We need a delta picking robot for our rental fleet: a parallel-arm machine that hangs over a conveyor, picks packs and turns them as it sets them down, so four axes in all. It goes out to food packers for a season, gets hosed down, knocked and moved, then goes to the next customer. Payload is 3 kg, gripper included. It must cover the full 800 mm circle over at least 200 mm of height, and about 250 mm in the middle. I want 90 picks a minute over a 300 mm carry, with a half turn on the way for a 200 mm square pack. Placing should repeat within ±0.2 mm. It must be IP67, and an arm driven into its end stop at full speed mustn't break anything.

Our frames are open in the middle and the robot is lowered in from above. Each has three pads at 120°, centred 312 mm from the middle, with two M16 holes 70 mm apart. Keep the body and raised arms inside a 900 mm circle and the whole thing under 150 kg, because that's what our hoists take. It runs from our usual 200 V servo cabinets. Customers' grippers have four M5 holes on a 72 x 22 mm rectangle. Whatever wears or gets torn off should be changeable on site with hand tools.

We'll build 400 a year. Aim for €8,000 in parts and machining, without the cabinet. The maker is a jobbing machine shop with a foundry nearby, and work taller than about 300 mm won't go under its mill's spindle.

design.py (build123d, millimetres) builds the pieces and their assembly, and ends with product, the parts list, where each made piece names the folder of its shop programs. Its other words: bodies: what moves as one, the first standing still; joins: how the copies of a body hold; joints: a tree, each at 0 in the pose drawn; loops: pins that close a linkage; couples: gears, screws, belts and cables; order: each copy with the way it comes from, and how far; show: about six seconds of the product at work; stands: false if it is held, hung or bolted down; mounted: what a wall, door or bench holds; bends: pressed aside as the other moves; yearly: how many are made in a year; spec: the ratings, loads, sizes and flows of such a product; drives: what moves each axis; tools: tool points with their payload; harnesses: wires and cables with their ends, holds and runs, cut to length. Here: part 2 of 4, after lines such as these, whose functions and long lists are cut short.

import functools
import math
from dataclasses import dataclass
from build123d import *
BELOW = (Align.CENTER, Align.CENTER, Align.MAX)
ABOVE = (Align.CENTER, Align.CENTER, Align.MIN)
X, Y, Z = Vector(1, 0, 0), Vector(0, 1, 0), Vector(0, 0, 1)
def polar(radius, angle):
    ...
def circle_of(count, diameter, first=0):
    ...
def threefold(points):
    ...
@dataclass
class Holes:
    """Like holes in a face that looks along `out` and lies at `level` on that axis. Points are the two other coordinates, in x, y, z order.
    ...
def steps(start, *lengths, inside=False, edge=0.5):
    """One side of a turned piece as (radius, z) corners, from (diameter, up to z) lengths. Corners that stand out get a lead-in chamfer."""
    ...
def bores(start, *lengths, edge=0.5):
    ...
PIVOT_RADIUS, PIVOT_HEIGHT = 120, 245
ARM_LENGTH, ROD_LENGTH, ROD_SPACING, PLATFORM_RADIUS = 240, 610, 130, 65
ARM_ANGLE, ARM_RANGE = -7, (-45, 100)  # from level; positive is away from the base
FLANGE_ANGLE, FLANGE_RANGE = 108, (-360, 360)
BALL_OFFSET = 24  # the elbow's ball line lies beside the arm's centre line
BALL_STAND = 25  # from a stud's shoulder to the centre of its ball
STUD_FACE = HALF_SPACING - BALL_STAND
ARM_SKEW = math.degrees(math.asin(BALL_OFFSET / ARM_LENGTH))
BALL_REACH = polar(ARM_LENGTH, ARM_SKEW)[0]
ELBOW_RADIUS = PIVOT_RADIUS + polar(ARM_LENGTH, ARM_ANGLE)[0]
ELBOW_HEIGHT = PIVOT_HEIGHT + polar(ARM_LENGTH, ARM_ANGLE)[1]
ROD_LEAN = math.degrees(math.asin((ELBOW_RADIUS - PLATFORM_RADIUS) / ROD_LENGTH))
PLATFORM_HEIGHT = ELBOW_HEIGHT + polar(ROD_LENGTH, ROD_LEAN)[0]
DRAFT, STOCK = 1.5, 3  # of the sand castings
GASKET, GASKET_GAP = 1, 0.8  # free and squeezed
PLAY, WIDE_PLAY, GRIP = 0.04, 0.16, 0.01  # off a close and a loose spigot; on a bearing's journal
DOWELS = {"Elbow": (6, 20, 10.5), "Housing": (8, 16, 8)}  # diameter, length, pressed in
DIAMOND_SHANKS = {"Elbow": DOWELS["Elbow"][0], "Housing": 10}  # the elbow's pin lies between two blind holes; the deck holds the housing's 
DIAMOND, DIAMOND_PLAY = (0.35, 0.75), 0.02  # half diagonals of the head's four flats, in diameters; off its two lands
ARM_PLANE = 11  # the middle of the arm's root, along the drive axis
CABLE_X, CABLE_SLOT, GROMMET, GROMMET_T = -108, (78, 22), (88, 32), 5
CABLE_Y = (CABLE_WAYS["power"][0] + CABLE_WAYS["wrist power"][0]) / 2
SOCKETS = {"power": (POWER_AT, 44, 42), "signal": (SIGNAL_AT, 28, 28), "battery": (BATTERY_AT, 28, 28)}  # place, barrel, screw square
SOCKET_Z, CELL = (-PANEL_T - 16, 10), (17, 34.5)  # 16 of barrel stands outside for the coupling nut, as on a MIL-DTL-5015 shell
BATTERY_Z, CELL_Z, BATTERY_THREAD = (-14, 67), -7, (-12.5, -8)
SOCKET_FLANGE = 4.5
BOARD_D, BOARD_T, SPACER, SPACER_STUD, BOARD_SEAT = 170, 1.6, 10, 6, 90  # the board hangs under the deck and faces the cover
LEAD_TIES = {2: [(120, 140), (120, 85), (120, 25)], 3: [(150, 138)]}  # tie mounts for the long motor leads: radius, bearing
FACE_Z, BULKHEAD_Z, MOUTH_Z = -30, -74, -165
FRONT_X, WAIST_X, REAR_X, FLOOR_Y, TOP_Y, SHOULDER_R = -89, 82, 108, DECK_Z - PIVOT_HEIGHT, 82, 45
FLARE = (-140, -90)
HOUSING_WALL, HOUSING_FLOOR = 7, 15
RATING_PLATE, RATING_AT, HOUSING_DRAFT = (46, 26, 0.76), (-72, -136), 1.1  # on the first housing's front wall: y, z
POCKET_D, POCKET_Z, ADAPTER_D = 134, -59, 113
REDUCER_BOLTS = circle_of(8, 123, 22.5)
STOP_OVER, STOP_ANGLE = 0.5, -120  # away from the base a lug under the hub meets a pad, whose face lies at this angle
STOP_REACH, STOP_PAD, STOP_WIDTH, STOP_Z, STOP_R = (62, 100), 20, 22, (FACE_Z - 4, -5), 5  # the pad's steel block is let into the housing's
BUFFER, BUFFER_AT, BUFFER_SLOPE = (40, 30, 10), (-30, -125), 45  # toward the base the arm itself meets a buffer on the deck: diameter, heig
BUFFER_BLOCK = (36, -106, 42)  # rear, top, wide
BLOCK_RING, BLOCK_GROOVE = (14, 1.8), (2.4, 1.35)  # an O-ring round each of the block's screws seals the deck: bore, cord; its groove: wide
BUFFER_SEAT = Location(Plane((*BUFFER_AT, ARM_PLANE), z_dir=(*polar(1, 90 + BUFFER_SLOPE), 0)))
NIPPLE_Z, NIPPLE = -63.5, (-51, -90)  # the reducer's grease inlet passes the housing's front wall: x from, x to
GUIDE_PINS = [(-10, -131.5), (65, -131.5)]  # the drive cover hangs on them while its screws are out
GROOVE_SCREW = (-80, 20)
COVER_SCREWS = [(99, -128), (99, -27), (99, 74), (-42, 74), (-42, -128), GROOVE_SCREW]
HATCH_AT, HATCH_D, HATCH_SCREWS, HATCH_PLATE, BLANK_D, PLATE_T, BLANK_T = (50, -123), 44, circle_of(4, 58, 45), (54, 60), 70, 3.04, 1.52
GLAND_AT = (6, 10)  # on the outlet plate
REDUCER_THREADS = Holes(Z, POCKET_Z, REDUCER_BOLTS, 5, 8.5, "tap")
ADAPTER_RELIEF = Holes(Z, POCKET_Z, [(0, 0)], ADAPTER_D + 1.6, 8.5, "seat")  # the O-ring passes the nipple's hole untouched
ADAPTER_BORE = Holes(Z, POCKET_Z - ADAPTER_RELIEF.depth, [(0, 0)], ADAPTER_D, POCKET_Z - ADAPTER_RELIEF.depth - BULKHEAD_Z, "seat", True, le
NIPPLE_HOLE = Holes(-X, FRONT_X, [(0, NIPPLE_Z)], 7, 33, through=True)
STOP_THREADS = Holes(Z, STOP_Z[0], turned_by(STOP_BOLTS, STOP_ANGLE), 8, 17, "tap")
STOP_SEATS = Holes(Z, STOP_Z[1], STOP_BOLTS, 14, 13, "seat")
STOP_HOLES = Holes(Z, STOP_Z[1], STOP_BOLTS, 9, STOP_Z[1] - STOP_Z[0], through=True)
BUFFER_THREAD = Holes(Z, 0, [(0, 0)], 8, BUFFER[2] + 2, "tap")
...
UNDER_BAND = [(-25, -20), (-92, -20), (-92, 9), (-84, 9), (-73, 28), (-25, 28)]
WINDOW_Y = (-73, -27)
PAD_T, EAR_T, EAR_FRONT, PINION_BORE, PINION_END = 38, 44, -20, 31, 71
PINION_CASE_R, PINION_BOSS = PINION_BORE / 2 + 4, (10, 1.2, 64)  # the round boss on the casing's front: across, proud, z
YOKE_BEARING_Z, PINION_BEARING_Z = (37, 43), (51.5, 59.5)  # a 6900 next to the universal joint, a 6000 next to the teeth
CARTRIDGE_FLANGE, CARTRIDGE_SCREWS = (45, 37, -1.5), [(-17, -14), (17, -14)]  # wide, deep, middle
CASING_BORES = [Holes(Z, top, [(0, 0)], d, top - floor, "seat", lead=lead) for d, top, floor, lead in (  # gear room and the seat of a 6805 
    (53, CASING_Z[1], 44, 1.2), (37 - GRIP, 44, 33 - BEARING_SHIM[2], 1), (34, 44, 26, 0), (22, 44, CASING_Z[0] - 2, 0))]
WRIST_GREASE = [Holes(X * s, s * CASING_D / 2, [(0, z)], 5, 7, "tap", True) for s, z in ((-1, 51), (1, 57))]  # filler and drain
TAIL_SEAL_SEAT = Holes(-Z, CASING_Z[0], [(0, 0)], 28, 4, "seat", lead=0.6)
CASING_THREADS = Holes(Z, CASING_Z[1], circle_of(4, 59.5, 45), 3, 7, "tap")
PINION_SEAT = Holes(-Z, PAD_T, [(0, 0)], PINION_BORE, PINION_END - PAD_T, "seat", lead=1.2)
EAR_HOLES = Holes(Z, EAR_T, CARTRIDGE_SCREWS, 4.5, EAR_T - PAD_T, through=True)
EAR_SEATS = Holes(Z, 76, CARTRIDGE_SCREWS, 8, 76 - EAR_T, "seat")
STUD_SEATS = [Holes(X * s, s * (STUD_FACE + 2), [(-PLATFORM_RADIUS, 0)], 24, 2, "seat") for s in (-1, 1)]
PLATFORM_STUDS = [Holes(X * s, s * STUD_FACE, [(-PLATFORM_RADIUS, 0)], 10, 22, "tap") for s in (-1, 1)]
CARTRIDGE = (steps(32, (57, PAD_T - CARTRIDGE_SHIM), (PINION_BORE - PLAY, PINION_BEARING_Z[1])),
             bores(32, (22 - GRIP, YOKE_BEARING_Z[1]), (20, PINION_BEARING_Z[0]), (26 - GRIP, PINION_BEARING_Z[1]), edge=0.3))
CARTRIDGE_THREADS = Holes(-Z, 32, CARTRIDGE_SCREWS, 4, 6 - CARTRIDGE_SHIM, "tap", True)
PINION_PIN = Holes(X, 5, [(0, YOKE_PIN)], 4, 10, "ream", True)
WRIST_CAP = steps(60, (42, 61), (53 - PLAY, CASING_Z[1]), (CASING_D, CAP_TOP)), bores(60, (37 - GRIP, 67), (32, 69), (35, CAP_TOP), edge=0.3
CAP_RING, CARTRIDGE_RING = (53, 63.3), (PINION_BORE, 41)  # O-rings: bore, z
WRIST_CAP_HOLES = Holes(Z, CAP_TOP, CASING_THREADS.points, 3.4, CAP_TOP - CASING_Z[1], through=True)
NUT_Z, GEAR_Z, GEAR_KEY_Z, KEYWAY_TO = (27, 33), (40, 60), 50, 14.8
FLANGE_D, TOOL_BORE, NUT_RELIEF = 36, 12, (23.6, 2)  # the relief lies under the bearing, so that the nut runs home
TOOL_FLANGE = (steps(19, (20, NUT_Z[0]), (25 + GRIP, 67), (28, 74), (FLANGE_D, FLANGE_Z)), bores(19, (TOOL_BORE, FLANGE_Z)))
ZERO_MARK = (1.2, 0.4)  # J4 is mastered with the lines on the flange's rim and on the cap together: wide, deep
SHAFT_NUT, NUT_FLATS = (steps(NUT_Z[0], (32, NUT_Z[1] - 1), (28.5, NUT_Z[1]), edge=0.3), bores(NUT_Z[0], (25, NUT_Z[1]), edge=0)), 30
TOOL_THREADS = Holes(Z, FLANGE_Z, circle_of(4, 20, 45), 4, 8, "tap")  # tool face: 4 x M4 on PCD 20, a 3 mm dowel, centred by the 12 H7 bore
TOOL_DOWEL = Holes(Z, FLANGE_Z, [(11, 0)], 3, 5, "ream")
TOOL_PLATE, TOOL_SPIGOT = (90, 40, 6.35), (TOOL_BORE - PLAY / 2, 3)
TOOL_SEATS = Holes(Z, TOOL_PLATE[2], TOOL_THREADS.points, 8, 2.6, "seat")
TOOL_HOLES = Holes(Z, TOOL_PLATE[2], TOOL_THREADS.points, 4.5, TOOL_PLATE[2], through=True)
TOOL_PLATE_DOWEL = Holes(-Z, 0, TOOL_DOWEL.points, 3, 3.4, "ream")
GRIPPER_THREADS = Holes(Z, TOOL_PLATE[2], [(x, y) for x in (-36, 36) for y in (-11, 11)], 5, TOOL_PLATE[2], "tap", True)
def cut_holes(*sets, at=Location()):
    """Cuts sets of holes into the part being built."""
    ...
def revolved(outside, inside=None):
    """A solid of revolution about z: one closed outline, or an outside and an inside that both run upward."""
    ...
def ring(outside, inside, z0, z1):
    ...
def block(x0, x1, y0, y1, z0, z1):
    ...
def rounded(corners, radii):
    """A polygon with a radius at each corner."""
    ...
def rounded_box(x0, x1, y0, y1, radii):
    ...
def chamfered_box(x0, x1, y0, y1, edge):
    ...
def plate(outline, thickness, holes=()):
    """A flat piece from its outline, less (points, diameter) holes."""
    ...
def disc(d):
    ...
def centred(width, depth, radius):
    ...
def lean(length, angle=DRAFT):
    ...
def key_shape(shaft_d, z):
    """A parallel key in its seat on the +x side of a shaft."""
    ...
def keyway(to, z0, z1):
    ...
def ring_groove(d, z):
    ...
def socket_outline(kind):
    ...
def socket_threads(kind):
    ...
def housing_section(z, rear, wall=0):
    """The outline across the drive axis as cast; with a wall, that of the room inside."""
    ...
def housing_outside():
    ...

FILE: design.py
@functools.cache
def housing_room():
    start = MOUTH_Z - STOCK
    with BuildPart() as part:
        loft([housing_section(z, rear, HOUSING_WALL) for z, rear in ((start, REAR_X), (FLARE[0] - 2, REAR_X), (FLARE[1] - 2, WAIST_X), (BULKHEAD_Z, WAIST_X))], ruled=True)
        with Locations(*[(x, y, start) for x, y in COVER_SCREWS]):  # ribs for the cover screws
            Cone(8, 10.5, BULKHEAD_Z - start, align=ABOVE, mode=Mode.SUBTRACT)
        extrude(Pos(0, 0, BULKHEAD_Z) * rounded_box(18, 130, TOP_Y - 17, 120, [6] * 4), start - BULKHEAD_Z, taper=DRAFT, mode=Mode.SUBTRACT)  # keeps the hatch's threads blind
        for x0, x1, y0 in ((-22, 68, FLOOR_Y + HOUSING_FLOOR + 3), (-76, -40, -115)):  # pockets in the bulkhead
            extrude(Pos(0, 0, BULKHEAD_Z) * rounded_box(x0, x1, y0, -76, [8] * 4), FACE_Z - 10 - BULKHEAD_Z, taper=2)
        add(revolved([(0, BULKHEAD_Z), (ADAPTER_D / 2 - STOCK, BULKHEAD_Z), (ADAPTER_D / 2 - STOCK - 1, FACE_Z), (0, FACE_Z)]))
    return part.part


def floor_slot():
    with BuildSketch(Plane.XZ.offset(-FLOOR_Y)) as sketch:
        with Locations((CABLE_Y + PIVOT_RADIUS, CABLE_X)):
            SlotOverall(*CABLE_SLOT)
    return sketch.sketch


def stop_outline(more=0):
    """The stop block, with x along the pad's face."""
    return rounded_box(STOP_REACH[0] - more, STOP_REACH[1] + more, -STOP_PAD - STOP_WIDTH - more, -STOP_PAD + more, [STOP_R + more] * 4)


def make_gear_housing():
    with BuildPart() as part:
        add(housing_outside())
        add(housing_room(), mode=Mode.SUBTRACT)
        add(block(-200, 200, FLOOR_Y, TOP_Y, MOUTH_Z, 0), mode=Mode.INTERSECT)
        add(ring(POCKET_D, 0, POCKET_Z, FACE_Z), mode=Mode.SUBTRACT)
        extrude(Rot(0, 0, STOP_ANGLE) * Pos(0, 0, STOP_Z[0]) * stop_outline(PLAY), FACE_Z - STOP_Z[0], mode=Mode.SUBTRACT)
        extrude(floor_slot(), -HOUSING_FLOOR - 4, mode=Mode.SUBTRACT)
        cut_holes(ADAPTER_RELIEF, ADAPTER_BORE, NIPPLE_HOLE, REDUCER_THREADS, FIXTURE_BORES, PLUG_THREAD, STOP_THREADS, ZERO_HOLE)
        cut_holes(COVER_THREADS, GUIDE_SEATS, FOOT_THREADS, *FOOT_REAMED, HATCH, HATCH_THREADS)
    return part.part


def make_rating_plate():
    return plate(centred(*RATING_PLATE[:2], 2), RATING_PLATE[2])


def make_stop_block():
    with BuildPart() as part:
        extrude(Pos(0, 0, STOP_Z[0]) * stop_outline(), STOP_Z[1] - STOP_Z[0])
        cut_holes(STOP_HOLES, STOP_SEATS)
    return part.part


def make_stop_pad():
    return block(*STOP_REACH, -STOP_PAD, 0, FACE_Z + 2, STOP_Z[1])


def buffer_outline():
    (x, y), (rear, top, _), toe = BUFFER_AT, BUFFER_BLOCK, FLOOR_Y + 2
    front, crest = x - lean(y - toe, 90 - BUFFER_SLOPE), x + lean(top - y, 90 - BUFFER_SLOPE)
    return rounded([(front, FLOOR_Y), (rear, FLOOR_Y), (rear, top), (crest, top), (front, toe)], [1, 1, 4, 2, 1])


def make_buffer_block():
    with BuildPart() as part:
        extrude(Pos(0, 0, ARM_PLANE) * buffer_outline(), BUFFER_BLOCK[2] / 2, both=True)
        cut_holes(BLOCK_THREADS)
        with Locations(*BLOCK_THREADS.places()):
            add(ring(BLOCK_RING[0] + 2 * BLOCK_GROOVE[0], BLOCK_RING[0], -BLOCK_GROOVE[1], 0), mode=Mode.SUBTRACT)
        cut_holes(BUFFER_THREAD, at=BUFFER_SEAT)
    return part.part


def make_buffer():
    d, height, stud = BUFFER
    return revolved(steps(-stud, (BUFFER_THREAD.d, 0), (d, height), edge=1), [])


def flange_outline():
    return rounded_box(FRONT_X, REAR_X, FLOOR_Y + 2, TOP_Y, [6, 6, 8, SHOULDER_R - 4])


def cover_body(wall):
    """The cover's crowned box with the groove that clears its front screw; with a wall, the room inside."""
    front, rear, bottom, top = COVER
    root, (a, b, c) = COVER_Z + 2, [(x, z + wall) for x, z in COVER_END]
    with BuildPart() as part:
        extrude(Pos(0, 0, root) * rounded_box(front + wall, rear - wall, bottom + wall, top - wall, [r - wall for r in (34, 12, 12, 30)]), -210, taper=DRAFT)
        with BuildSketch(Plane.XZ):
            with BuildLine():
                ThreePointArc(a, b, c)
                Polyline(c, (c[0], root), (a[0], root), a)
            make_face()
        extrude(amount=150, both=True, mode=Mode.INTERSECT)
        fillet(part.faces().sort_by(Axis.Z)[0].edges(), 2 if wall else 5)
        x, y = GROOVE_SCREW
        loft([Pos(x, y, root) * disc(14 + 2 * wall), Pos(x, y, root - 200) * disc(22 + 2 * wall)], ruled=True, mode=Mode.SUBTRACT)
    return part.part


@functools.cache
def cover_outside():
    with BuildPart() as part:
        extrude(Pos(0, 0, COVER_Z + 2) * flange_outline(), -COVER_FLANGE - 2, taper=DRAFT)
        add(cover_body(0))
        fillet(part.faces().filter_by(Plane.XY).sort_by(Axis.Z)[0].inner_wires()[0].edges(), 2)
    return part.part


def make_drive_cover():
    with BuildPart() as part:
        add(cover_outside())
        add(cover_body(COVER_WALL), mode=Mode.SUBTRACT)
        split(bisect_by=Plane.XY.offset(COVER_Z), keep=Keep.BOTTOM)
        cut_holes(COVER_HOLES, GUIDE_HOLES, COVER_SEATS)
    return part.part


def make_cover_gasket():
    with BuildSketch() as outline:
        add(flange_outline())
        add(rounded_box(FRONT_X + 17, REAR_X - 17, COVER[2], TOP_Y - 16, [10, 10, 10, 28]), mode=Mode.SUBTRACT)
    return plate(outline.sketch, GASKET, [(COVER_SCREWS + GUIDE_PINS, 6.6)])


def outlet_blank():
    return plate(centred(*HATCH_PLATE, 5), PLATE_T, [(HATCH_SCREWS, 4.5)])


def make_outlet_plate():
    with BuildPart() as part:
        add(outlet_blank())
        cut_holes(GLAND_THREAD)
    return part.part


def make_hatch_cover():
    return plate(disc(BLANK_D), BLANK_T, [(HATCH_SCREWS, 4.5)])


def make_hatch_gasket():
    return plate(centred(HATCH_PLATE[0], HATCH_PLATE[0], 8), GASKET, [([(0, 0)], HATCH_D), (HATCH_SCREWS, 4.5)])


# ================================================================ main drive
def make_seal_ring():
    with BuildPart() as part:
        add(revolved(*SEAL_RING))
        cut_holes(RING_HOLES)
    return part.part


def make_motor_adapter():
    with BuildPart() as part:
        add(revolved(*ADAPTER))
        add(ring_groove(ADAPTER_D, ADAPTER_RING), mode=Mode.SUBTRACT)
        cut_holes(ADAPTER_HOLES, ADAPTER_THREADS, GREASE_INLET)
    return part.part


def make_motor_flange():
    with BuildPart() as part:
        add(revolved(*MOTOR_FLANGE))
        Box(MOTOR_SQUARE, MOTOR_SQUARE, 400, mode=Mode.INTERSECT)
        add(ring_groove(MOTOR_PILOT, MOTOR_RING), mode=Mode.SUBTRACT)
        cut_holes(FLANGE_HOLES, TIE_THREADS)
    return part.part


def frame_corners():
    return circle_of(8, FRAME_FLATS / polar(1, 22.5)[0], 22.5)


def frame_notch():
    return Plane.XZ.offset(FRAME_FLATS / 2) * rounded_box(-NOTCH[0] / 2, NOTCH[0] / 2, FRAME_Z[0] - 8, FRAME_Z[0] + NOTCH[1], [3.5] * 4)


def make_motor_frame():
    with BuildPart() as part:
        with BuildSketch(Plane.XY.offset(FRAME_Z[0])):
            Polygon(*frame_corners(), align=None)
            with Locations(*TIE_BOLTS):
                Circle(2.4, mode=Mode.SUBTRACT)
        extrude(amount=FRAME_Z[1] - FRAME_Z[0])
        add(revolved(bores(FRAME_Z[0], (STATOR_D, FRAME_Z[1])), []), mode=Mode.SUBTRACT)
        extrude(frame_notch(), -8, mode=Mode.SUBTRACT)
    return part.part


def shield_outline():
    return rounded(frame_corners(), [5] * 8)


def make_rear_shield():
    with BuildPart() as part:
        add(revolved(*REAR_SHIELD))
        extrude(shield_outline(), SHIELD_Z, mode=Mode.INTERSECT)
        cut_holes(SHIELD_HOLES, BRAKE_THREADS)
    return part.part


def make_motor_shaft():
    with BuildPart() as part:
        add(revolved(*MOTOR_SHAFT))
        add([key_shape(14, z) for z in DRIVE_KEYS], mode=Mode.SUBTRACT)
        with Locations((ENCODER_FLAT[0] + 1, 0, ENCODER_FLAT[1])):
            Box(2, 10, ENCODER_FLAT[2], mode=Mode.SUBTRACT)
        cut_holes(DRAW_THREAD)
    return part.part


def make_reducer_case():
    with BuildPart() as part:
        add(revolved(steps(-72, (94, -59.5), (PILOT_D, CASE_Z[0]), (CASE_D, CASE_Z[1]), (PILOT_D, RING_Z)), bores(-72, (CARRIER_D + 0.1, -56.05), (95.1, -45.95), (CARRIER_D + 0.1, RING_Z), edge=0)))
        add([ring_groove(PILOT_D, z) for z in PILOT_RINGS], mode=Mode.SUBTRACT)
        cut_holes(Holes(Z, CASE_Z[1], REDUCER_BOLTS, 5.5, 12, through=True))
    return part.part


def make_reducer_carrier():
    with BuildPart() as part:
        add(revolved(steps(CARRIER_Z[0], (CARRIER_D, -56), (95, -46), (CARRIER_D, CARRIER_Z[1])), []))
        add(revolved(bores(CARRIER_Z[0], (26, -64), (18, CARRIER_Z[1] - RING_GROOVE[1]), (29.6, CARRIER_Z[1]), edge=0), []), mode=Mode.SUBTRACT)
        cut_holes(CARRIER_THREADS, Holes(Z, CARRIER_Z[1], CARRIER_DOWEL, 6, 10, "seat"))
    return part.part


def make_input_gear():
    with BuildPart() as part:
        add(revolved(steps(-95, (24, -66), (16, -53)), bores(-95, (14, SHAFT_END + 1), (4.5, -53))))
        add(keyway(9.3, -95, SHAFT_END), mode=Mode.SUBTRACT)
    return part.part


def make_stator():
    x, y, z = STATOR_PLUG
    with BuildPart() as part:
        add(revolved(steps(STATOR_Z[0], (72, ROTOR_Z[0]), (STATOR_D - 0.06, ROTOR_Z[1]), (72, STATOR_Z[1]), edge=1), bores(STATOR_Z[0], (42, STATOR_Z[1]))))
        add(block(-6, 6, y, -30, -212, -202))
        add(block(x - 11, x + 11, y - 8, y + 8, -212, z))  # power socket
    return part.part


def make_rotor():
    return ring(41, ROTOR_BORE + 0.05, *ROTOR_Z)


def make_brake():
    x, y, z = BRAKE_PLUG
    with BuildPart() as part:
        add(revolved(steps(BRAKE_Z, (75, SHIELD_Z), (BRAKE_PILOT - PLAY / 2, SHIELD_Z + 2)), bores(BRAKE_Z, (ENCODER_PILOT, -241.2), (56, -234.8), (26, SHIELD_Z + 2))))
        add(block(x - 6, x + 5, y - 5, -24, z - 12, z))  # socket
        cut_holes(Holes(-Z, BRAKE_Z, BRAKE_BOLTS, 4.5, 36, through=True), Holes(-Z, BRAKE_Z, BRAKE_BOLTS, 8, 5, "seat"), ENCODER_THREADS)
    return part.part


def make_brake_disc():
    with BuildPart() as part:
        add(revolved(steps(-249, (24, -241), (54, -235), (24, -231)), bores(-249, (14, -231))))
        add(keyway(9.3, -249, -231), mode=Mode.SUBTRACT)
    return part.part


def make_encoder():
    x, y, z = ENCODER_PLUG
    with BuildPart() as part:
        add(revolved(steps(ENCODER_Z, (54, BRAKE_Z - 4), (70, BRAKE_Z), (ENCODER_PILOT - PLAY / 2, BRAKE_Z + 3)), []))
        add(block(x - 9, x + 7, y - 6, -12, z - 16, z))  # signal socket
        add(revolved(steps(-284, (44, -270), (18, BRAKE_Z + 3), edge=0), []), mode=Mode.SUBTRACT)
        cut_holes(Holes(Z, BRAKE_Z, ENCODER_BOLTS, 3.4, 4, through=True), Holes(X, 27, DISC_THREAD.points, 3.4, 6, through=True))
    return part.part


def make_encoder_disc():
    with BuildPart() as part:
        add(revolved(steps(-282, (16, -278), (42, -276), (16, -267), edge=0.3), bores(-282, (10 + GRIP, -267), edge=0.3)))
        cut_holes(DISC_THREAD)
    return part.part


# ================================================================ upper arm
def arm_section(x, middle, thick, wide):
    return Plane.YZ.offset(x) * Pos(middle, 0) * Rot(0, 0, 90) * Face(Wire([Edge.make_ellipse(wide / 2, thick / 2)]))


def stop_lug():
    """The lug as cast, drafted both ways from the arm's middle plane."""
    inner, outer = LUG_Y
    with BuildPart() as part:
        extrude(LUG_PLACE * Pos(0, 0, inner) * rounded(STOP_LUG, [2] * 3), outer - inner)
        add(across([(inner, 0), (inner + lean(50), -50), (outer - lean(50), -50), (outer, 0), (outer - lean(50), 50), (inner + lean(50), 50)], 2 * HUB_D), mode=Mode.INTERSECT)
    return part.part


def lug_relief():
    return LUG_PLACE * rounded(LUG_RELIEF, [9] * 4)


@functools.cache
def arm_casting():
    inner, outer, r = HUB_Y[0] - 1.5, HUB_Y[1] + 1.5, HUB_D / 2
    with BuildPart() as part:
        add(revolved([(0, inner), (r - 4, inner), (r, inner + 4, 4), (r, outer - 4), (r - 4, outer, 4), (0, outer)]), rotation=(-90, 0, 0))
        loft([arm_section(*row) for row in ARM_ROWS])
        fillet([edge for edge in part.edges().filter_by(GeomType.BSPLINE) if math.hypot((edge @ 0.5).X, (edge @ 0.5).Z) < r + 0.5], 3)
        add(revolved([(0, 190), (14, 190), (COLLAR_D / 2, 204), (COLLAR_D / 2, ARM_END + 2), (0, ARM_END + 3)]), rotation=(0, 90, 0))
        add(stop_lug())
    return part.part


def make_upper_arm():
    with BuildPart() as part:
        add(arm_casting())
        add([block(-70, 70, HUB_Y[1], 40, -70, 70), block(ARM_END, 230, -30, 30, -30, 30)], mode=Mode.SUBTRACT)
        extrude(lug_relief(), LUG_Y[0] - 1, mode=Mode.SUBTRACT)
        cut_holes(CAP_SEAT, HUB_ROOM, HUB_FACE, HUB_PILOT, HUB_HOLES, HUB_DOWEL, CAP_THREADS, GREASE_OUTLET, ARM_HOLLOW, ARM_PILOT, ARM_THREADS, ARM_DOWELS)
        cut_holes(LUG_ZERO_HOLE, at=LUG_PLACE)
    return part.part


def elbow_outline():
    """The round boss and the bar that carries the balls, seen along the arm."""
    with BuildSketch() as sketch:
        Circle(BOSS_D / 2)
        with Locations((0, BALL_OFFSET)):
            Rectangle(2 * STUD_FACE, BAR)
        fillet([v for v in sketch.vertices() if abs(v.X) < BOSS_D / 2 and v.Y > 1], 10)
        fillet([v for v in sketch.vertices() if abs(v.X) > STUD_FACE - 1], 2)
    return Plane.YZ.offset(BALL_REACH - BAR / 2) * sketch.sketch.face()


def make_elbow_block():
    with BuildPart() as part:
        extrude(elbow_outline(), BAR, dir=X)
        add([revolved(steps(ARM_END - 5, (ELBOW_SPIGOT, ARM_END + 1)), []), ring(BOSS_D, 0, ARM_END, BOSS_END)], rotation=(0, 90, 0))
        cut_holes(ELBOW_SEATS, ELBOW_HOLES, ELBOW_DOWELS, *ELBOW_STUDS)
    return part.part


def make_hub_cap():
    return plate(disc(CAP_D), CAP_T, [(CAP_THREADS.points, 4.5)])


def make_hub_gasket():
    return plate(disc(CAP_D), GASKET, [([(0, 0)], HUB_ROOM.d), (CAP_THREADS.points, 4.5)])


# ================================================================ rods and ball joints
@functools.cache
def rod_end_forging():
    r, crown = HEAD_D / 2, HEAD_Z[0]
    with BuildPart() as part:
        add(revolved([(0, crown), (7.3, crown), (r - 0.25, crown + 8.5, 9), (r, 0), (r - 0.3, FORGED_TOP), (0, FORGED_TOP)]))
        add(revolved([(0, 10), (4.5, 10), (4.8, 17), (SHANK_D / 2, 29), (SHANK_D / 2, 64), (10, 67), (10, SHANK_END + 1), (0, SHANK_END + 1.6)]), rotation=(0, 90, 0))
        loft([Plane.YZ.offset(x) * Face(Wire([Edge.make_ellipse(a, b)])) for x, a, b in ((10, 12, 4.6), (18, 9.5, 4.9), (30, 8.6, 8.5))], ruled=True)  # neck
    return part.part

def make_rod_end():
    with BuildPart() as part:
        add(rod_end_forging())
        add([ring(MOUTH_D, 0, HEAD_Z[1], 10), block(SHANK_END, 80, -15, 15, -15, 15)], mode=Mode.SUBTRACT)
        for turn in (0, 180):
            add(block(SHANK_FLATS[1], SHANK_END, SHANK_FLATS[0] / 2, 15, -15, 15), rotation=(turn, 0, 0), mode=Mode.SUBTRACT)
        cut_holes(RETAINER_BORE, CUP_SEAT, CROWN_HOLE, RETAINER_THREAD, SHANK_THREAD, *PIVOT_SEATS, PIVOT_THREAD)
    return part.part


def stud_hexagon():
    with BuildSketch() as sketch:
        RegularPolygon(STUD_HEXAGON[0] / 2, 6, major_radius=False)
    return sketch.sketch.face()


def make_ball_stud():
    with BuildPart() as part:
        add(revolved(*BALL_STUD))
        with BuildSketch(Plane.XY.offset(STUD_HEXAGON[1])):
            Circle(BALL_R)
            add(stud_hexagon(), mode=Mode.SUBTRACT)
        extrude(amount=BALL_STAND - STUD_HEXAGON[1], mode=Mode.SUBTRACT)
        cut_holes(STUD_BORE)
        add(hex_key(*STUD_KEY, BALL_R), mode=Mode.SUBTRACT)
    return part.part


def make_ball_seat():
    return revolved(*BALL_SEAT)


def make_socket_liner():
    return revolved(*LINER)


def make_ball_retainer():
    with BuildPart() as part:
        add(revolved(*RETAINER))
        with Locations((0, 0, RETAINER_TOP)):  # notches for a pin spanner
            Box(HEAD_D, *RETAINER_SLOT, align=BELOW, mode=Mode.SUBTRACT)
    return part.part


def boot_section():
    with BuildSketch() as sketch:
        with BuildLine() as line:
            Polyline(*[corner[:2] for corner in BOOT_LINE])
            for r, z, radius in BOOT_LINE[1:-1]:
                fillet(line.vertices().sort_by_distance((r, z, 0))[0], radius)
            offset(amount=BOOT_WALL / 2)
        make_face()
        for end, (bore, wire, z) in zip(BOOT_ENDS, BOOT_CLIPS.values()):
            add(chamfered_box(*end, 0.2))
            floor = bore / 2 + CLIP_BITE
            add(chamfered_box(floor, floor + 2 * wire, z - wire / 2, z + wire / 2, wire / 4), mode=Mode.SUBTRACT)  # the clip's groove
    return Plane.XZ * sketch.sketch.face()


def make_joint_boot():
    with BuildPart() as part:
        revolve(boot_section(), Axis.Z)
    return part.part


def make_boot_clip(name):
    return make_o_ring(*BOOT_CLIPS[name][:2])


def make_crown_plug():
    return revolved(steps(HEAD_Z[0], (CROWN_HOLE.d + 0.2, CROWN_HOLE.level), edge=0.3), [])


def make_rod_sleeve():
    with BuildPart() as part:
        add(revolved(*SLEEVE))
        cut_holes(SLEEVE_BORE)
    return part.part


def make_rod_tube():
    return ring(*TUBE, TUBE_START, ROD_LENGTH - TUBE_START)


def link_blank(eyes, width, slots=()):
    with BuildPart() as part:
        with BuildSketch() as sketch:
            Rectangle(ROD_SPACING, width)
            with Locations(*eyes.points):
                Circle(EYE_D / 2)
            fillet([v for v in sketch.vertices() if abs(abs(v.Y) - width / 2) < 0.01], 5)
            for x in slots:
                with Locations((x, 0)):
                    SlotOverall(17, 4, mode=Mode.SUBTRACT)
        extrude(amount=LINK_T)
    return part.part


def make_tie_bar():
    with BuildPart() as part:
        add(link_blank(TIE_EYES, TIE_WIDTH))
        cut_holes(TIE_EYES)
    return part.part


def make_cross_link():
    with BuildPart() as part:
        add(link_blank(LINK_EYES, LINK_WIDTH, LINK_SLOTS))
        cut_holes(LINK_EYES, POST_HOLES)
    return part.part


def post_threads(name):
    return [Holes(Z * s, s * POST_LENGTHS[name] / 2, [(0, 0)], 4, POST_THREAD, "tap", True) for s in (-1, 1)]


def make_post(name):
    with BuildPart() as part:
        Cylinder(POST_D / 2, POST_LENGTHS[name])
        cut_holes(*post_threads(name))
    return part.part


def make_rod_collar():
    with BuildPart() as part:
        extrude(rounded_box(*COLLAR[:2], -LINK_FACE, LINK_FACE, [5, 2, 2, 5]), COLLAR[2] / 2, both=True)
        add(block(0, COLLAR[1] + 1, -0.5, 0.5, -COLLAR[2], COLLAR[2]), mode=Mode.SUBTRACT)  # slit
        cut_holes(COLLAR_BORE, *COLLAR_THREADS, COLLAR_SEAT, COLLAR_HOLE, CLAMP_THREAD)
    return part.part


def make_link_bearing_outer():
    return revolved(steps(0.8, (10.3, LINK_LIFT), (EYE_BORE, 4.8), edge=0.15), bores(0.8, (6.4, 4.8), edge=0))


def make_link_bearing_inner():
    return ring(6.3, 4, 0, PIVOT_LENGTH)


def make_hose_eye():
    with BuildSketch() as outline:
        SlotCenterPoint((HOSE_EYE[0] / 2, 0), (0, 0), 9)
        with Locations((HOSE_EYE[0], 0)):
            Circle(HOSE_EYE[1] / 2)
    return plate(outline.sketch, BLANK_T, [([(0, 0)], 4.2), ([(HOSE_EYE[0], 0)], HOSE_EYE[2])])


# ================================================================ wrist drive
@functools.cache
def can_outside():
    mouth = CAN_Z[1] + 2
    with BuildPart() as part:
        loft([Pos(0, 0, z) * centred(w, w, CAN_R) for z, w in zip((CAN_Z[0], mouth), CAN_WIDTH)], ruled=True)
        fillet(part.faces().sort_by(Axis.Z)[0].edges(), 7)
        add(revolved([(0, CAN_TAIL), (6.5, CAN_TAIL), (9.5, CAN_TAIL + 3, 3.1), (10.3, 66), (23, CAN_Z[0], -14.5), (0, CAN_Z[0])]))  # tail to the upper cross link
        y, half = PORT_AT[0], PORT_PLATE[0] / 2 + 1.5
        extrude(Pos(0, 0, mouth) * rounded_box(PORT_X - 3.5, -15, y - half, y + half, [3] * 4), PORT_AT[1] - PORT_PLATE[1] / 2 - 1 - mouth, taper=DRAFT)  # pad for the cable port
    return part.part


def can_room():
    floor, r = CAN_Z[0] + 6, CAN_BORE[0] / 2
    return revolved([(0, floor), (r - 4, floor), (r, floor + 4, 4.2), (CAN_BORE[1] / 2, CAN_Z[1] + 2), (0, CAN_Z[1] + 2)])


def can_port():
    return Plane.YZ.offset(PORT_X) * Pos(*PORT_AT) * centred(*PORT, 4.5)


def make_motor_can():
    with BuildPart() as part:
        add(can_outside())
        add(can_room(), mode=Mode.SUBTRACT)
        add(block(PORT_X, 50, -50, 50, 0, CAN_Z[1]), mode=Mode.INTERSECT)
        extrude(can_port(), 22, dir=X, mode=Mode.SUBTRACT)
        cut_holes(CAN_SEAT, CAN_THREADS, PORT_THREADS, VENT_SEAT, VENT_THREAD, *TAIL_SEATS, TAIL_THREAD)
    return part.part


def make_vent_plug():
    with BuildPart() as part:
        add(revolved(steps(-4, (VENT_THREAD.d, 0), (VENT_SEAT.d - 1, 5), edge=0.8), []))
        add(hex_key(8, 5, 3), mode=Mode.SUBTRACT)
    return part.part


@functools.cache
def carrier_casting():
    with BuildPart() as part:
        loft([Pos(0, 0, z) * centred(w, w, r) for z, w, r in NOSE_ROWS])
    return part.part


def make_motor_carrier():
    with BuildPart() as part:
        add(carrier_casting())
        add(block(-50, 50, -50, 50, CAN_Z[1], NOSE_Z), mode=Mode.INTERSECT)
        add(revolved(steps(SPIGOT_END, (CAN_SPIGOT - WIDE_PLAY, CARRIER_FACE)), []))
        add(ring_groove(CAN_SPIGOT, CAN_RING), mode=Mode.SUBTRACT)
        cut_holes(CARRIER_RECESS, *CARRIER_BORES, NOSE_SEAT, NOSE_MOUTH, WRIST_THREADS, SCALLOPS, SCALLOP_HOLES)
    return part.part


def port_blank():
    return plate(centred(*PORT_PLATE, 6), PLATE_T, [([(0, s) for s in PORT_SCREWS], 3.4)])


def make_port_plate():
    with BuildPart() as part:
        add(port_blank())
        cut_holes(PORT_GLAND_THREAD)
    return part.part


def make_port_gasket():
    with BuildSketch() as outline:
        add(centred(*PORT_PLATE, 6))
        add(centred(*PORT, 4.5), mode=Mode.SUBTRACT)
    return plate(outline.sketch, GASKET, [([(0, s) for s in PORT_SCREWS], 3.4)])


def make_shaft_nose():
    with BuildPart() as part:
        add(revolved(*NOSE))
        add([block(-20, 20, LINK_FACE, 20, *NOSE_FLATS), block(-20, 20, -20, -LINK_FACE, *NOSE_FLATS)], mode=Mode.SUBTRACT)
        cut_holes(*NOSE_THREADS)
    return part.part


def make_nose_bearing():
    return revolved(steps(NEEDLE_Z[0], (NEEDLE_D, NEEDLE_Z[1])), bores(NEEDLE_Z[0], (SHAFT_D + PLAY / 2, NEEDLE_Z[1]), edge=0.3))


def spline_tracks(d, start, end):
    """The two ball tracks of the spline, with round ends."""
    return [Pos(0, s * GROOVE_R, 0) * revolved([(0, start), (d / 2, start), (d / 2, end), (0, end + d / 2, d / 2)]) for s in (-1, 1)]


def make_drive_shaft():
    with BuildPart() as part:
        add(ring(SHAFT_D, 0, *SHAFT_Z))
        add(spline_tracks(GROOVE_D, SHAFT_Z[0] - 1, GROOVE_END), mode=Mode.SUBTRACT)
        cut_holes(SHAFT_PIN)
    return part.part


def make_spline_nut():
    d, start = SPLINE_PILOT[0] - GRIP, WRIST_OUTPUT_Z - SPLINE_PILOT[1]
    with BuildPart() as part:
        add(revolved(steps(start, (d, WRIST_OUTPUT_Z), (33, WRIST_OUTPUT_Z + 5), (d, SPLINE_END)), bores(start, (SHAFT_D + PLAY, SPLINE_END))))
        add(spline_tracks(GROOVE_D, WRIST_OUTPUT_Z + 2, SPLINE_END - 3))
        cut_holes(Holes(Z, WRIST_OUTPUT_Z + 5, SPLINE_BOLTS, 3.4, 5, through=True))
    return part.part


def make_wrist_motor():
    back, face = WRIST_MOTOR_Z
    with BuildPart() as part:
        extrude(Pos(0, 0, back) * centred(36, 36, 3), 24)  # encoder cap
        extrude(Pos(0, 0, face) * centred(40, 40, 3), back + 24 - face)
        add(revolved(steps(face - 1, (WRIST_PILOT[0] - GRIP, face + WRIST_PILOT[1])), []))
        with Locations(*[(x, y, back) for x, y in WRIST_MOTOR_BOLTS]):  # corners relieved for the flange screws
            Box(9, 9, face - back - 5, align=ABOVE, mode=Mode.SUBTRACT)
        for turn in (90, 180):  # sockets for the encoder and for power
            add(block(17, WRIST_PLUG[0] + 4, -6.5, 6.5, back + 2, WRIST_PLUG[1]), rotation=(0, 0, turn))
        add(revolved(steps(back + 8, (8.1, back + 24), (22, face - 12), (8.1, face + WRIST_PILOT[1]), edge=0), []), mode=Mode.SUBTRACT)
        cut_holes(Holes(Z, face, WRIST_MOTOR_BOLTS, 4.5, 5, through=True))
    return part.part


def make_wrist_rotor():
    back, face = WRIST_MOTOR_Z
    return revolved(steps(back + 9, (8, back + 24.1), (21, face - 12.1), (8, face + 17), edge=0.3), [])


def make_wrist_reducer():
    face = WRIST_MOTOR_Z[1]
    with BuildPart() as part:
        extrude(Pos(0, 0, face) * centred(42, 42, 4), 8)
        add(revolved(steps(face + 8, (40, CARRIER_FACE - 5), (58, CARRIER_FACE), (40 - PLAY, 206)), []))
        add(revolved(steps(face, (WRIST_PILOT[0], face + 3), (SUN_CLAMP[0] + 2, SUN_CLAMP[2] + 2), (17, 195), (36.1, 201), (33.1, 206), edge=0), []), mode=Mode.SUBTRACT)
        cut_holes(WRIST_MOTOR_THREADS, Holes(Z, CARRIER_FACE, WRIST_BOLTS, 3.4, 5, through=True), SUN_SEAT)
    return part.part


def make_wrist_sun():
    face, (d, start, end) = WRIST_MOTOR_Z[1], SUN_CLAMP
    with BuildPart() as part:
        add(revolved(steps(start, (d, end), (16, 194), (10, 200)), []))
        add([ring(8 + GRIP, 0, face, end + 1), block(0, d, -0.5, 0.5, face, end + 1), block(0, d, -d, d, end, end + 1)], mode=Mode.SUBTRACT)  # bore and slits
        cut_holes(SUN_SEAT, Holes(Y, SUN_SEAT.level, SUN_SEAT.points, 3.4, SUN_SEAT.level, through=True), SUN_THREAD)
    return part.part


def make_wrist_output():
    with BuildPart() as part:
        add(revolved(steps(195.05, (36, 200.95), (33, WRIST_OUTPUT_Z), edge=0.3), []))
        add(ring(11, 0, 195, 201), mode=Mode.SUBTRACT)
        cut_holes(SPLINE_THREADS, Holes(Z, WRIST_OUTPUT_Z, [(0, 0)], SPLINE_PILOT[0], SPLINE_PILOT[1] + 0.5, "seat", lead=0.5))
    return part.part


def yoke(bore, nose=0):
    """Half of the universal joint: ears along x about the origin, the hub along +z."""
    with BuildPart() as part:
        with BuildSketch(Plane.XZ):
            Polygon((-15.5, -6), (-11, -6), (-11, 12), (-6, 17), (6, 17), (11, 12), (11, -6), (15.5, -6), (15.5, 12), (8, 24), (-8, 24), (-15.5, 12), align=None)
        extrude(amount=5.5, both=True)
        with BuildSketch(Plane.YZ):
            SlotCenterPoint((0, 20), (0, 0), 11)
        extrude(amount=20, both=True, mode=Mode.INTERSECT)
        add(revolved(steps(17, (18, YOKE_END), *([(12, nose)] if nose else []), edge=0.3), []))
        add(ring(bore, 0, 18, 40), mode=Mode.SUBTRACT)
        Cylinder(3.02, 40, rotation=(0, 90, 0), mode=Mode.SUBTRACT)
        with Locations((0, 0, YOKE_PIN)):
            Cylinder(2, 20, rotation=(90, 0, 0), mode=Mode.SUBTRACT)
    return part.part


def make_shaft_yoke():
    return yoke(SHAFT_D + PLAY)


def make_pinion_yoke():
    return yoke(10 + PLAY, 37)


def make_joint_cross():
    with BuildPart() as part:
        Box(10, 10, 9)
        for turn in ((0, 90, 0), (90, 0, 0)):
            add(revolved(steps(-15.5, (6, -10.95), (8, 10.95), (6, 15.5), edge=0.3), []), rotation=turn)
    return part.part


# ================================================================ platform and wrist
def skirt(rows, foot):
    """A three-legged, flared cone through its outlines, with an upright foot."""
    with BuildPart() as part:
        loft([Pos(0, 0, z) * rounded(threefold(third), [6] * 9) for z, third in [(foot, rows[0][1]), *rows]], ruled=True)
    return part.part


def across(corners, width):
    """A prism along x from (y, z) corners."""
    with BuildPart() as part:
        with BuildSketch(Plane.YZ):
            Polygon(*corners, align=None)
        extrude(amount=width / 2, both=True)
    return part.part


@functools.cache
def platform_room():
    with BuildPart() as part:
        add(skirt(SKIRT_ROOM, -20))
        add(across(UNDER_BAND, CHANNEL))
    return part.part


def cartridge_outline(more=0):
    width, depth, middle = CARTRIDGE_FLANGE
    return Pos(0, middle) * centred(width + more, depth + more, 5 + more / 2)


@functools.cache
def platform_casting():
    r, (boss, proud, boss_z) = PINION_CASE_R, PINION_BOSS
    with BuildPart() as part:
        add(skirt(SKIRT, SKIRT_FOOT))
        add(across(CHEEK, CHEEKS))
        with PolarLocations(PLATFORM_RADIUS, 3, 270):  # bars for the ball studs
            Cylinder(BAR / 2, 2 * STUD_FACE + 2, rotation=(90, 0, 0))
        add(platform_room(), mode=Mode.SUBTRACT)
        with BuildSketch():  # windows
            add(rounded_box(-CHANNEL / 2, CHANNEL / 2, *WINDOW_Y, [9, 9, 2, 2]))
            with PolarLocations(43, 2, 30, 240):
                Ellipse(7, 16)
        extrude(amount=70, mode=Mode.SUBTRACT)
        add(revolved([(0, CASING_Z[0] - 1), (21, CASING_Z[0] - 1), (23, 34), (CASING_D / 2, 38), (CASING_D / 2, CASING_Z[1] + 1), (0, CASING_Z[1] + 1)]))  # wrist casing
        add(SLANT * revolved([(0, PAD_T - 1), (r, PAD_T - 1), (r, PINION_END), (r - 3.5, PINION_END + 3.5, 3.5), (0, PINION_END + 3.5)]))  # pinion casing
        front = SLANT * Pos(0, -r, boss_z) * Rot(90, 0, 0)
        loft([front * Pos(0, -2.5, -2.2) * disc(boss + 7), front * Pos(0, 0, proud) * disc(boss)], ruled=True)
        extrude(SLANT * Pos(0, 0, PAD_T - 1) * rounded_box(-24, 24, EAR_FRONT, 10, [8, 8, 4, 4]), EAR_T - PAD_T + 1.5)
        add(SLANT * block(0.1 - r, r - 0.1, 0, 9.9, PAD_T, PINION_END - 0.5))  # web to the wrist casing
        add(revolved(steps(CASING_Z[0] - 2, (19, 28), (31, 46), (50, CAP_TOP + 5), edge=0), []), mode=Mode.SUBTRACT)
    return part.part


def make_platform():
    with BuildPart() as part:
        add(platform_casting())
        add([ring(CASING_D + 1, 0, CASING_Z[1], 80), ring(44, 0, 15, CASING_Z[0])], mode=Mode.SUBTRACT)
        extrude(SLANT * Pos(0, 0, PAD_T) * cartridge_outline(1), -50, mode=Mode.SUBTRACT)
        cut_holes(*CASING_BORES, TAIL_SEAL_SEAT, CASING_THREADS, *WRIST_GREASE)
        cut_holes(PINION_SEAT, EAR_HOLES, EAR_SEATS, at=SLANT)
        for k in range(3):
            cut_holes(*STUD_SEATS, *PLATFORM_STUDS, at=Rot(0, 0, 120 * k))
    return part.part


def make_wrist_cap():
    with BuildPart() as part:
        add(revolved(*WRIST_CAP))
        add(ring_groove(*CAP_RING), mode=Mode.SUBTRACT)
        add(block(-ZERO_MARK[0] / 2, ZERO_MARK[0] / 2, 0, CASING_D, CAP_TOP - ZERO_MARK[1], CAP_TOP), mode=Mode.SUBTRACT)
        cut_holes(WRIST_CAP_HOLES)
    return part.part


def make_pinion_cartridge():
    with BuildPart() as part:
        add(revolved(*CARTRIDGE))
        add(ring_groove(*CARTRIDGE_RING), mode=Mode.SUBTRACT)
        extrude(cartridge_outline(), 60, mode=Mode.INTERSECT)
        cut_holes(CARTRIDGE_THREADS)
    return part.part


def make_cartridge_shim():
    return plate(cartridge_outline(), CARTRIDGE_SHIM, [([(0, 0)], PINION_BORE + 0.3), (CARTRIDGE_SCREWS, EAR_HOLES.d)])


class Bevel:
    """A straight bevel gear with stub teeth on a spherical involute. Its cone's apex lies at z = apex, its first gap at the angle `first`."""

    def __init__(self, teeth, mate, apex, first):
        shafts, self.teeth, self.apex, self.first = math.radians(SHAFT_ANGLE), teeth, apex, first
        self.pitch_r = MODULE * teeth / 2
        self.cone = math.atan2(math.sin(shafts), mate / teeth + math.cos(shafts))
        self.base = math.asin(math.sin(self.cone) * math.cos(math.radians(PRESSURE_ANGLE)))
        self.height = self.pitch_r / math.tan(self.cone)
        self.heel = apex - self.height
        self.toe = self.heel + FACE_WIDTH
        self.tip_r = self.pitch_r + 0.8 * MODULE / math.cos(self.cone)

    def size(self, z):
        return (self.apex - z) / self.height

    def involute(self, r):
        cone = max(math.atan(r / self.height), self.base)
        return math.acos(min(math.cos(cone) / math.cos(self.base), 1)) / math.sin(self.base) - math.acos(min(math.tan(self.base) / math.tan(cone), 1))

    def flank(self, r, z):
        half = math.pi / (2 * self.teeth) + BACKLASH / (4 * self.pitch_r) + self.involute(r) - self.involute(self.pitch_r)
        return polar(r * self.size(z), math.degrees(half))

    def gap(self, z):
        """The section at z of the gap that lies on +x, with a fully rounded root."""
        base_r = self.height * math.tan(self.base)
        foot, base, middle, tip = (self.flank(r, z) for r in (min(base_r - 0.1, self.pitch_r - 0.7 * MODULE), base_r, self.pitch_r, self.tip_r + 0.1))
        mouth = (tip[0] + 3, tip[1] + 1)
        with BuildSketch() as sketch:
            with BuildLine():
                Line(foot, base)
                ThreePointArc(base, middle, tip)
                Line(tip, mouth)
                mirror(about=Plane.XZ)
                ThreePointArc(foot, (foot[0] - 0.9 * foot[1], 0), (foot[0], -foot[1]))
                Line(mouth, (mouth[0], -mouth[1]))
            make_face()
        return Pos(0, 0, z) * sketch.sketch.face()

    def rim(self):
        return [(self.tip_r, self.heel), (self.tip_r * self.size(self.toe), self.toe)]

    def gaps(self):
        one = Solid.make_loft([self.gap(z).outer_wire() for z in (self.heel - 0.2, self.toe + 0.2)], ruled=True)
        return [Rot(0, 0, self.first + 360 * i / self.teeth) * one for i in range(self.teeth)]


PINION = Bevel(PINION_TEETH, GEAR_TEETH, PINION_APEX, 180 / PINION_TEETH)
GEAR = Bevel(GEAR_TEETH, PINION_TEETH, GEAR_APEX, (270 - FLANGE_ANGLE) % (360 / GEAR_TEETH))
PINION_BLANK = [(4.5, 19), (5 + GRIP / 2, 19.5), (5 + GRIP / 2, PINION_BEARING_Z[1]), (7, PINION_BEARING_Z[1]), (7, PINION.heel), *PINION.rim()], []
GEAR_BLANK = ([(14.3, GEAR_Z[0]), (14.3, 41), (17, 41), (17, GEAR.heel), *GEAR.rim(), (16.5, GEAR.toe), (16.5, 59), (14.3, 59), (14.3, GEAR_Z[1])],
              bores(GEAR_Z[0], (25.03, GEAR_Z[1]), edge=0.3))


def make_pinion():
    with BuildPart() as part:
        add(revolved(*PINION_BLANK))
        add(PINION.gaps(), mode=Mode.SUBTRACT)
        cut_holes(PINION_PIN)
    return part.part


def make_output_gear():
    with BuildPart() as part:
        add(revolved(*GEAR_BLANK))
        add(GEAR.gaps(), mode=Mode.SUBTRACT)
        add(keyway(KEYWAY_TO, *GEAR_Z), mode=Mode.SUBTRACT)
    return part.part


def make_tool_flange():
    with BuildPart() as part:
        add(revolved(*TOOL_FLANGE))
        add(key_shape(25, GEAR_KEY_Z), mode=Mode.SUBTRACT)
        add(ring(26, NUT_RELIEF[0], NUT_Z[1], NUT_Z[1] + NUT_RELIEF[1]), mode=Mode.SUBTRACT)
        add(block(FLANGE_D / 2 - ZERO_MARK[1], FLANGE_D, -ZERO_MARK[0] / 2, ZERO_MARK[0] / 2, CAP_TOP, FLANGE_Z), mode=Mode.SUBTRACT)
        cut_holes(TOOL_THREADS, TOOL_DOWEL)
    return part.part


def make_shaft_nut():
    with BuildPart() as part:
        add(revolved(*SHAFT_NUT))
        Box(NUT_FLATS, 40, 100, mode=Mode.INTERSECT)
    return part.part


def make_tool_plate():
    with BuildPart() as part:
        extrude(centred(*TOOL_PLATE[:2], 3), TOOL_PLATE[2])
        add(revolved(steps(-TOOL_SPIGOT[1], (TOOL_SPIGOT[0], 1)), []))
        cut_holes(TOOL_SEATS, TOOL_HOLES, TOOL_PLATE_DOWEL, GRIPPER_THREADS)
    return part.part


# ================================================================ standard parts
CAP_HEADS = {3: (5.5, 2.5), 4: (7, 3), 5: (8.5, 4), 6: (10, 5), 8: (13, 6), 10: (16, 8)}  # ISO 4762: head, key
BUTTON_HEADS = {3: (5.7, 1.65, 2), 4: (7.6, 2.2, 2.5), 5: (9.5, 2.75, 3)}  # ISO 7380: head, height, key
BEARINGS = {"6203": (17, 40, 12), "6202": (15, 35, 11), "6805": (25, 37, 7), "6000": (10, 26, 8), "6900": (10, 22, 6)}


def hex_key(size, top, depth):
    with BuildPart() as part:
        with BuildSketch(Plane.XY.offset(top)):
            RegularPolygon(size / 2, 6, major_radius=False)
        extrude(amount=-depth)
    return part.part


def make_cap_screw(d, length):
    head, key = CAP_HEADS[d]
    with BuildPart() as part:
        add(revolved([(0.4 * d, -length), (d / 2, 0.1 * d - length), (d / 2, 0), (head / 2, 0), (head / 2, 0.9 * d), (0.45 * head, d)], []))
        add(hex_key(key, d, 0.55 * d), mode=Mode.SUBTRACT)
    return part.part


def make_button_screw(d, length):
    head, height, key = BUTTON_HEADS[d]
    with BuildPart() as part:
        add(revolved([(0.4 * d, -length), (d / 2, 0.1 * d - length), (d / 2, 0), (head / 2, 0), (head / 2, 0.15 * height), (0.22 * head, height, 0.6 * head)], []))
        add(hex_key(key, height, 0.6 * height), mode=Mode.SUBTRACT)
    return part.part


def make_set_screw(d, length):
    with BuildPart() as part:
        add(revolved([(0.38 * d, -length), (d / 2, 0.12 * d - length), (d / 2, 0)], []))
        add(hex_key(d / 2, 0, 0.4 * d), mode=Mode.SUBTRACT)
    return part.part


def make_nut(d, flats, height):
    with BuildPart() as part:
        add(hex_key(flats, height, height))
        add(revolved(steps(0, (1.17 * flats, height), edge=0.07 * flats), bores(0, (d, height), edge=0)), mode=Mode.INTERSECT)
    return part.part


def make_dowel(d, length):
    return revolved(steps(0, (d, length), edge=0.1 * d), [])


def make_diamond_pin(kind):
    """A round shank, and a head that bears on two narrow lands at +y and -y."""
    d, length, sunk = DOWELS[kind]
    shank, (narrow, wide) = sunk - 0.2, (d * share for share in DIAMOND)
    with BuildPart() as part:
        add(revolved(steps(0, (DIAMOND_SHANKS[kind] + 2 * GRIP, shank), (d - DIAMOND_PLAY, length)), []))
        with BuildSketch(Plane.XY.offset(shank)):
            Circle(d)
            Polygon((narrow, 0), (0, wide), (-narrow, 0), (0, -wide), align=None, mode=Mode.SUBTRACT)
        extrude(amount=length - shank, mode=Mode.SUBTRACT)
    return part.part


def make_key():
    return key_shape(6, 0)


def make_bearing_ring(name, outer):
    bore, outside, width = BEARINGS[name]
    split_d = bore + 0.32 * (outside - bore)
    large, small = (outside, split_d + 0.4) if outer else (split_d, bore)
    return revolved(steps(0, (large, width), edge=0.3 * outer), bores(0, (small, width), edge=0.3 * (not outer)))


def make_seal(bore, outside, width):
    """A radial lip seal: a cup whose lip bears on the shaft."""
    r, rim, wall = bore / 2, outside / 2, width / 4
    return revolved([(rim, 0), (rim, width), (r + 0.6, width), (r - 0.1, wall), (r + 0.4, 0.5), (r + wall, 0.5), (r + wall + 0.4, width - wall), (rim - wall, width - wall), (rim - wall, 0)])


def make_wave_spring(outside, inside, fitted):
    return ring(outside, inside, -fitted, 0)

def make_grease_nipple():
    length = NIPPLE[0] - NIPPLE[1]
    with BuildPart() as part:
        add(revolved(steps(0, (GREASE_INLET.d, length + 1), (4.5, length + 6), (6.5, length + 10), edge=0.8), []))
        add(hex_key(9, length + 4, 4))
        add(ring(2, 0, 0, length + 9), mode=Mode.SUBTRACT)
    return part.part


def make_o_ring(bore, cord=CORD):
    with BuildPart() as part:
        Torus((bore + cord) / 2, cord / 2)
    return part.part


def make_gland():
    with BuildPart() as part:
        add(revolved([(8, -5), (8, 13), (8.5, 13), (6.5, 18, 6)], [(5, -5), (5, 18)]))
        add([hex_key(19, 3, 3), hex_key(18, 13, 8)])
        add(ring(LOOP_D, 0, -5, 18), mode=Mode.SUBTRACT)
    return part.part


def flanged_barrel(kind, nose, back):
    """A part that looks out through the centre cover."""
    with BuildPart() as part:
        extrude(Pos(0, 0, GASKET_GAP) * socket_outline(kind), SOCKET_FLANGE)
        add(revolved(steps(nose, (SOCKETS[kind][1], back)), []))
        cut_holes(socket_threads(kind))
    return part.part


def socket_poles(kind):
    barrel = SOCKETS[kind][1]
    return circle_of(15, 0.72 * barrel) + circle_of(8, 0.4 * barrel) + [(0, 0)] if kind == "power" else circle_of(12, 0.68 * barrel)


def make_socket(kind):
    with BuildPart() as part:
        add(flanged_barrel(kind, *SOCKET_Z))
        add(ring(SOCKETS[kind][1] - 4, 0, SOCKET_Z[0], SOCKET_Z[0] + 14), mode=Mode.SUBTRACT)
        with Locations(*[(x, y, SOCKET_Z[0] + 14) for x, y in socket_poles(kind)]):
            Cylinder(0.7, 9, align=BELOW)
    return part.part


def make_battery_box():
    mouth, back = BATTERY_Z
    with BuildPart() as part:
        add(flanged_barrel("battery", mouth, back))
        add(revolved(steps(mouth, (24.8, mouth + RING_GROOVE[1]), (21, BATTERY_THREAD[1] + 1.5), (20, back - 2.5), edge=0), []), mode=Mode.SUBTRACT)
    return part.part


def make_battery_carrier():
    """The screw cap with its open cradle, which draws both cells out with it."""
    mouth, end = BATTERY_Z[0], CELL_Z + 2 * CELL[1]
    with BuildPart() as part:
        add(revolved(steps(mouth - 6, (27, mouth), (21, BATTERY_THREAD[1]), (19.6, end + 2), edge=0.3), []))
        add([ring(CELL[0] + 0.2, 0, CELL_Z, end), block(0, 11, -11, 11, CELL_Z, end)], mode=Mode.SUBTRACT)
        add(block(-8, 8, -1, 1, mouth - 6, mouth - 4), mode=Mode.SUBTRACT)  # coin slot
    return part.part


def make_cell():
    return revolved(steps(0, (CELL[0], CELL[1] - 1), (6, CELL[1]), edge=0.3), [])


def make_tie_mount():
    size, height = TIE_MOUNT
    with BuildPart() as part:
        extrude(centred(size, size, 1.5), 1.5)
        Box(size - 2, 4, height, align=ABOVE)
        with Locations((0, 0, 2.5)):
            Box(5, size, 2.5, align=ABOVE, mode=Mode.SUBTRACT)
    return part.part


def make_spacer():
    with BuildPart() as part:
        add(hex_key(5.5, SPACER, SPACER))
        add(ring(3, 0, -SPACER_STUD, 0))
        add(ring(3, 0, SPACER - 7, SPACER), mode=Mode.SUBTRACT)
    return part.part


# ================================================================ places, bodies and order of assembly
# Screws, studs, nuts and ball retainers go in with medium threadlocker, which also seals the threads that go through a wall.
# Dowels and cross pins are pressed in wet with retaining compound, and the gear housings are bedded on flange sealant. These films are not listed as joins
PLACES, BODIES, JOINS, SCREWS, BENDS = {}, {"base": []}, [], {}, []
HERE = Location()
SIDES = [Rot(0, 0, 120 * k) for k in range(3)]
DRIVES = [side * Location(Plane((0, -PIVOT_RADIUS, PIVOT_HEIGHT), x_dir=Y, z_dir=X)) for side in SIDES]
ARMS = [side * Pos(0, -PIVOT_RADIUS, PIVOT_HEIGHT) * Rot(0, 0, -90) * Rot(0, ARM_SKEW - ARM_ANGLE, 0) for side in SIDES]
PAIRS = [side * Pos(0, -ELBOW_RADIUS, ELBOW_HEIGHT) * Rot(-ROD_LEAN, 0, 0) for side in SIDES]
WRIST = PAIRS[0]
PLATFORM = Pos(0, 0, PLATFORM_HEIGHT)
SPINDLE = PLATFORM * Rot(0, 0, FLANGE_ANGLE)
INPUT = PLATFORM * SLANT
HATCH_FACE = Location(Plane((HATCH_AT[0], TOP_Y, HATCH_AT[1]), x_dir=X, z_dir=Y))
FRONT_WALL = Pos(FRONT_X, 0, MOUTH_Z) * Rot(0, HOUSING_DRAFT - 90, 0)
PORT_FACE = WRIST * Location(Plane((PORT_X, *PORT_AT), x_dir=Y, z_dir=-X))
BASE_GLAND = DRIVES[0] * HATCH_FACE * Pos(*GLAND_AT, GASKET_GAP + PLATE_T)
CAN_GLAND = PORT_FACE * Pos(0, 0, GASKET_GAP + PLATE_T)
LEAD_MOUNTS = {n: [Pos(*polar(radius, bearing)) * Rot(0, 0, bearing - 90) for radius, bearing in ties] for n, ties in LEAD_TIES.items()}
SQUEEZED = Pos(0, 0, (GASKET_GAP - GASKET) / 2)
ON_GASKET = Pos(0, 0, GASKET_GAP)
HANDS = {"left": -1, "right": 1}


def point(place, *p):
    return [round(v, 4) for v in (place * Pos(*(p or (0, 0, 0)))).position]


def way(place, direction):
    return [round(v, 7) for v in (place * Pos(direction)).position - place.position]


def up(z):
    return Pos(0, 0, z)


def copy_of(name, place, body):
    PLACES.setdefault(name, []).append(place)
    BODIES.setdefault(body, []).append(f"{name}-{len(PLACES[name])}")
    return BODIES[body][-1]


class Bench:
    """The steps of one sub-assembly. Places and directions are given in its frame."""

    def __init__(self, name, frame=HERE, body="base"):
        self.name, self.frame, self.body, self.steps = name, frame, body, []

    def step(self, copies, source, travel):
        self.steps.append({"put": copies, **({"from": way(self.frame, source), "travel": travel} if self.steps else {})})
        return copies

    def put(self, name, place=HERE, source=Z, travel=150, body=None, **joins):
        copy, = self.step([copy_of(name, self.frame * place, body or self.body)], source, travel)
        JOINS.extend([copy, other, how] for how, other in joins.items())
        return copy

    def put_all(self, name, places, source=Z, travel=60, body=None, **joins):
        copies = self.step([copy_of(name, self.frame * place, body or self.body) for place in places], source, travel)
        JOINS.extend([copy, other, how] for how, other in joins.items() for copy in copies)
        return copies

    def dowels(self, kind, holder, *sets):
        """A round dowel and a diamond pin, whose lands stand square to the line between them."""
        out, (first, second) = sets[0].out, (foot for holes in sets for foot in holes.mouths(-DOWELS[kind][2]))
        for name, foot in ((f"{kind} dowel", first), (f"{kind} diamond pin", second)):
            self.put(name, Location(Plane(foot, x_dir=second - first, z_dir=out)), out, 60, press=holder)

    def clip(self, name, place, body):
        """A spring ring that is opened and wound into its groove in a boot."""
        copy = copy_of(name, self.frame * place * up(BOOT_CLIPS[name][2]), body)
        self.steps.append({"put": [copy], "in_place": "opened"})
        return copy

    def unit(self, parts, place=HERE, source=Z, travel=150):
        """The (name, body) parts of a bought unit, which go in together."""
        return self.step([copy_of(name, self.frame * place, body) for name, body in parts], source, travel)

    def bearing(self, name, z, source, fixed, turning):
        return self.unit([(f"{name} outer ring", fixed), (f"{name} inner ring", turning)], up(z), source)

    def screws(self, d, length, places, button=False, body=None, travel=0):
        name = f"{'Button' if button else 'Cap'} screw M{d}x{length}"
        SCREWS[name] = (d, length, button)
        return self.step([copy_of(name, self.frame * place, body or self.body) for place in places], Vector(way(places[0], Z)), travel or length + 5)

    def take(self, other, source=Z, travel=300, path=None):
        self.steps.append({"group": other.name, "steps": other.steps})
        moves = {"path": [way(self.frame, move) for move in path]} if path else {"from": way(self.frame, source), "travel": travel}
        self.steps.append({"put": ["@" + other.name], **moves})


def pressed(*pairs):
    JOINS.extend([a, b, "press"] for a, b in pairs)


def tie_mount(cable):
    """A place on a flat of the motor frame, with x along the cable."""
    flat, across_it, z = TIE_MOUNTS[cable]
    return Rot(0, 0, flat) * Location(Plane((FRAME_FLATS / 2, across_it, z), x_dir=Y if cable == "wrist" else Z, z_dir=X))
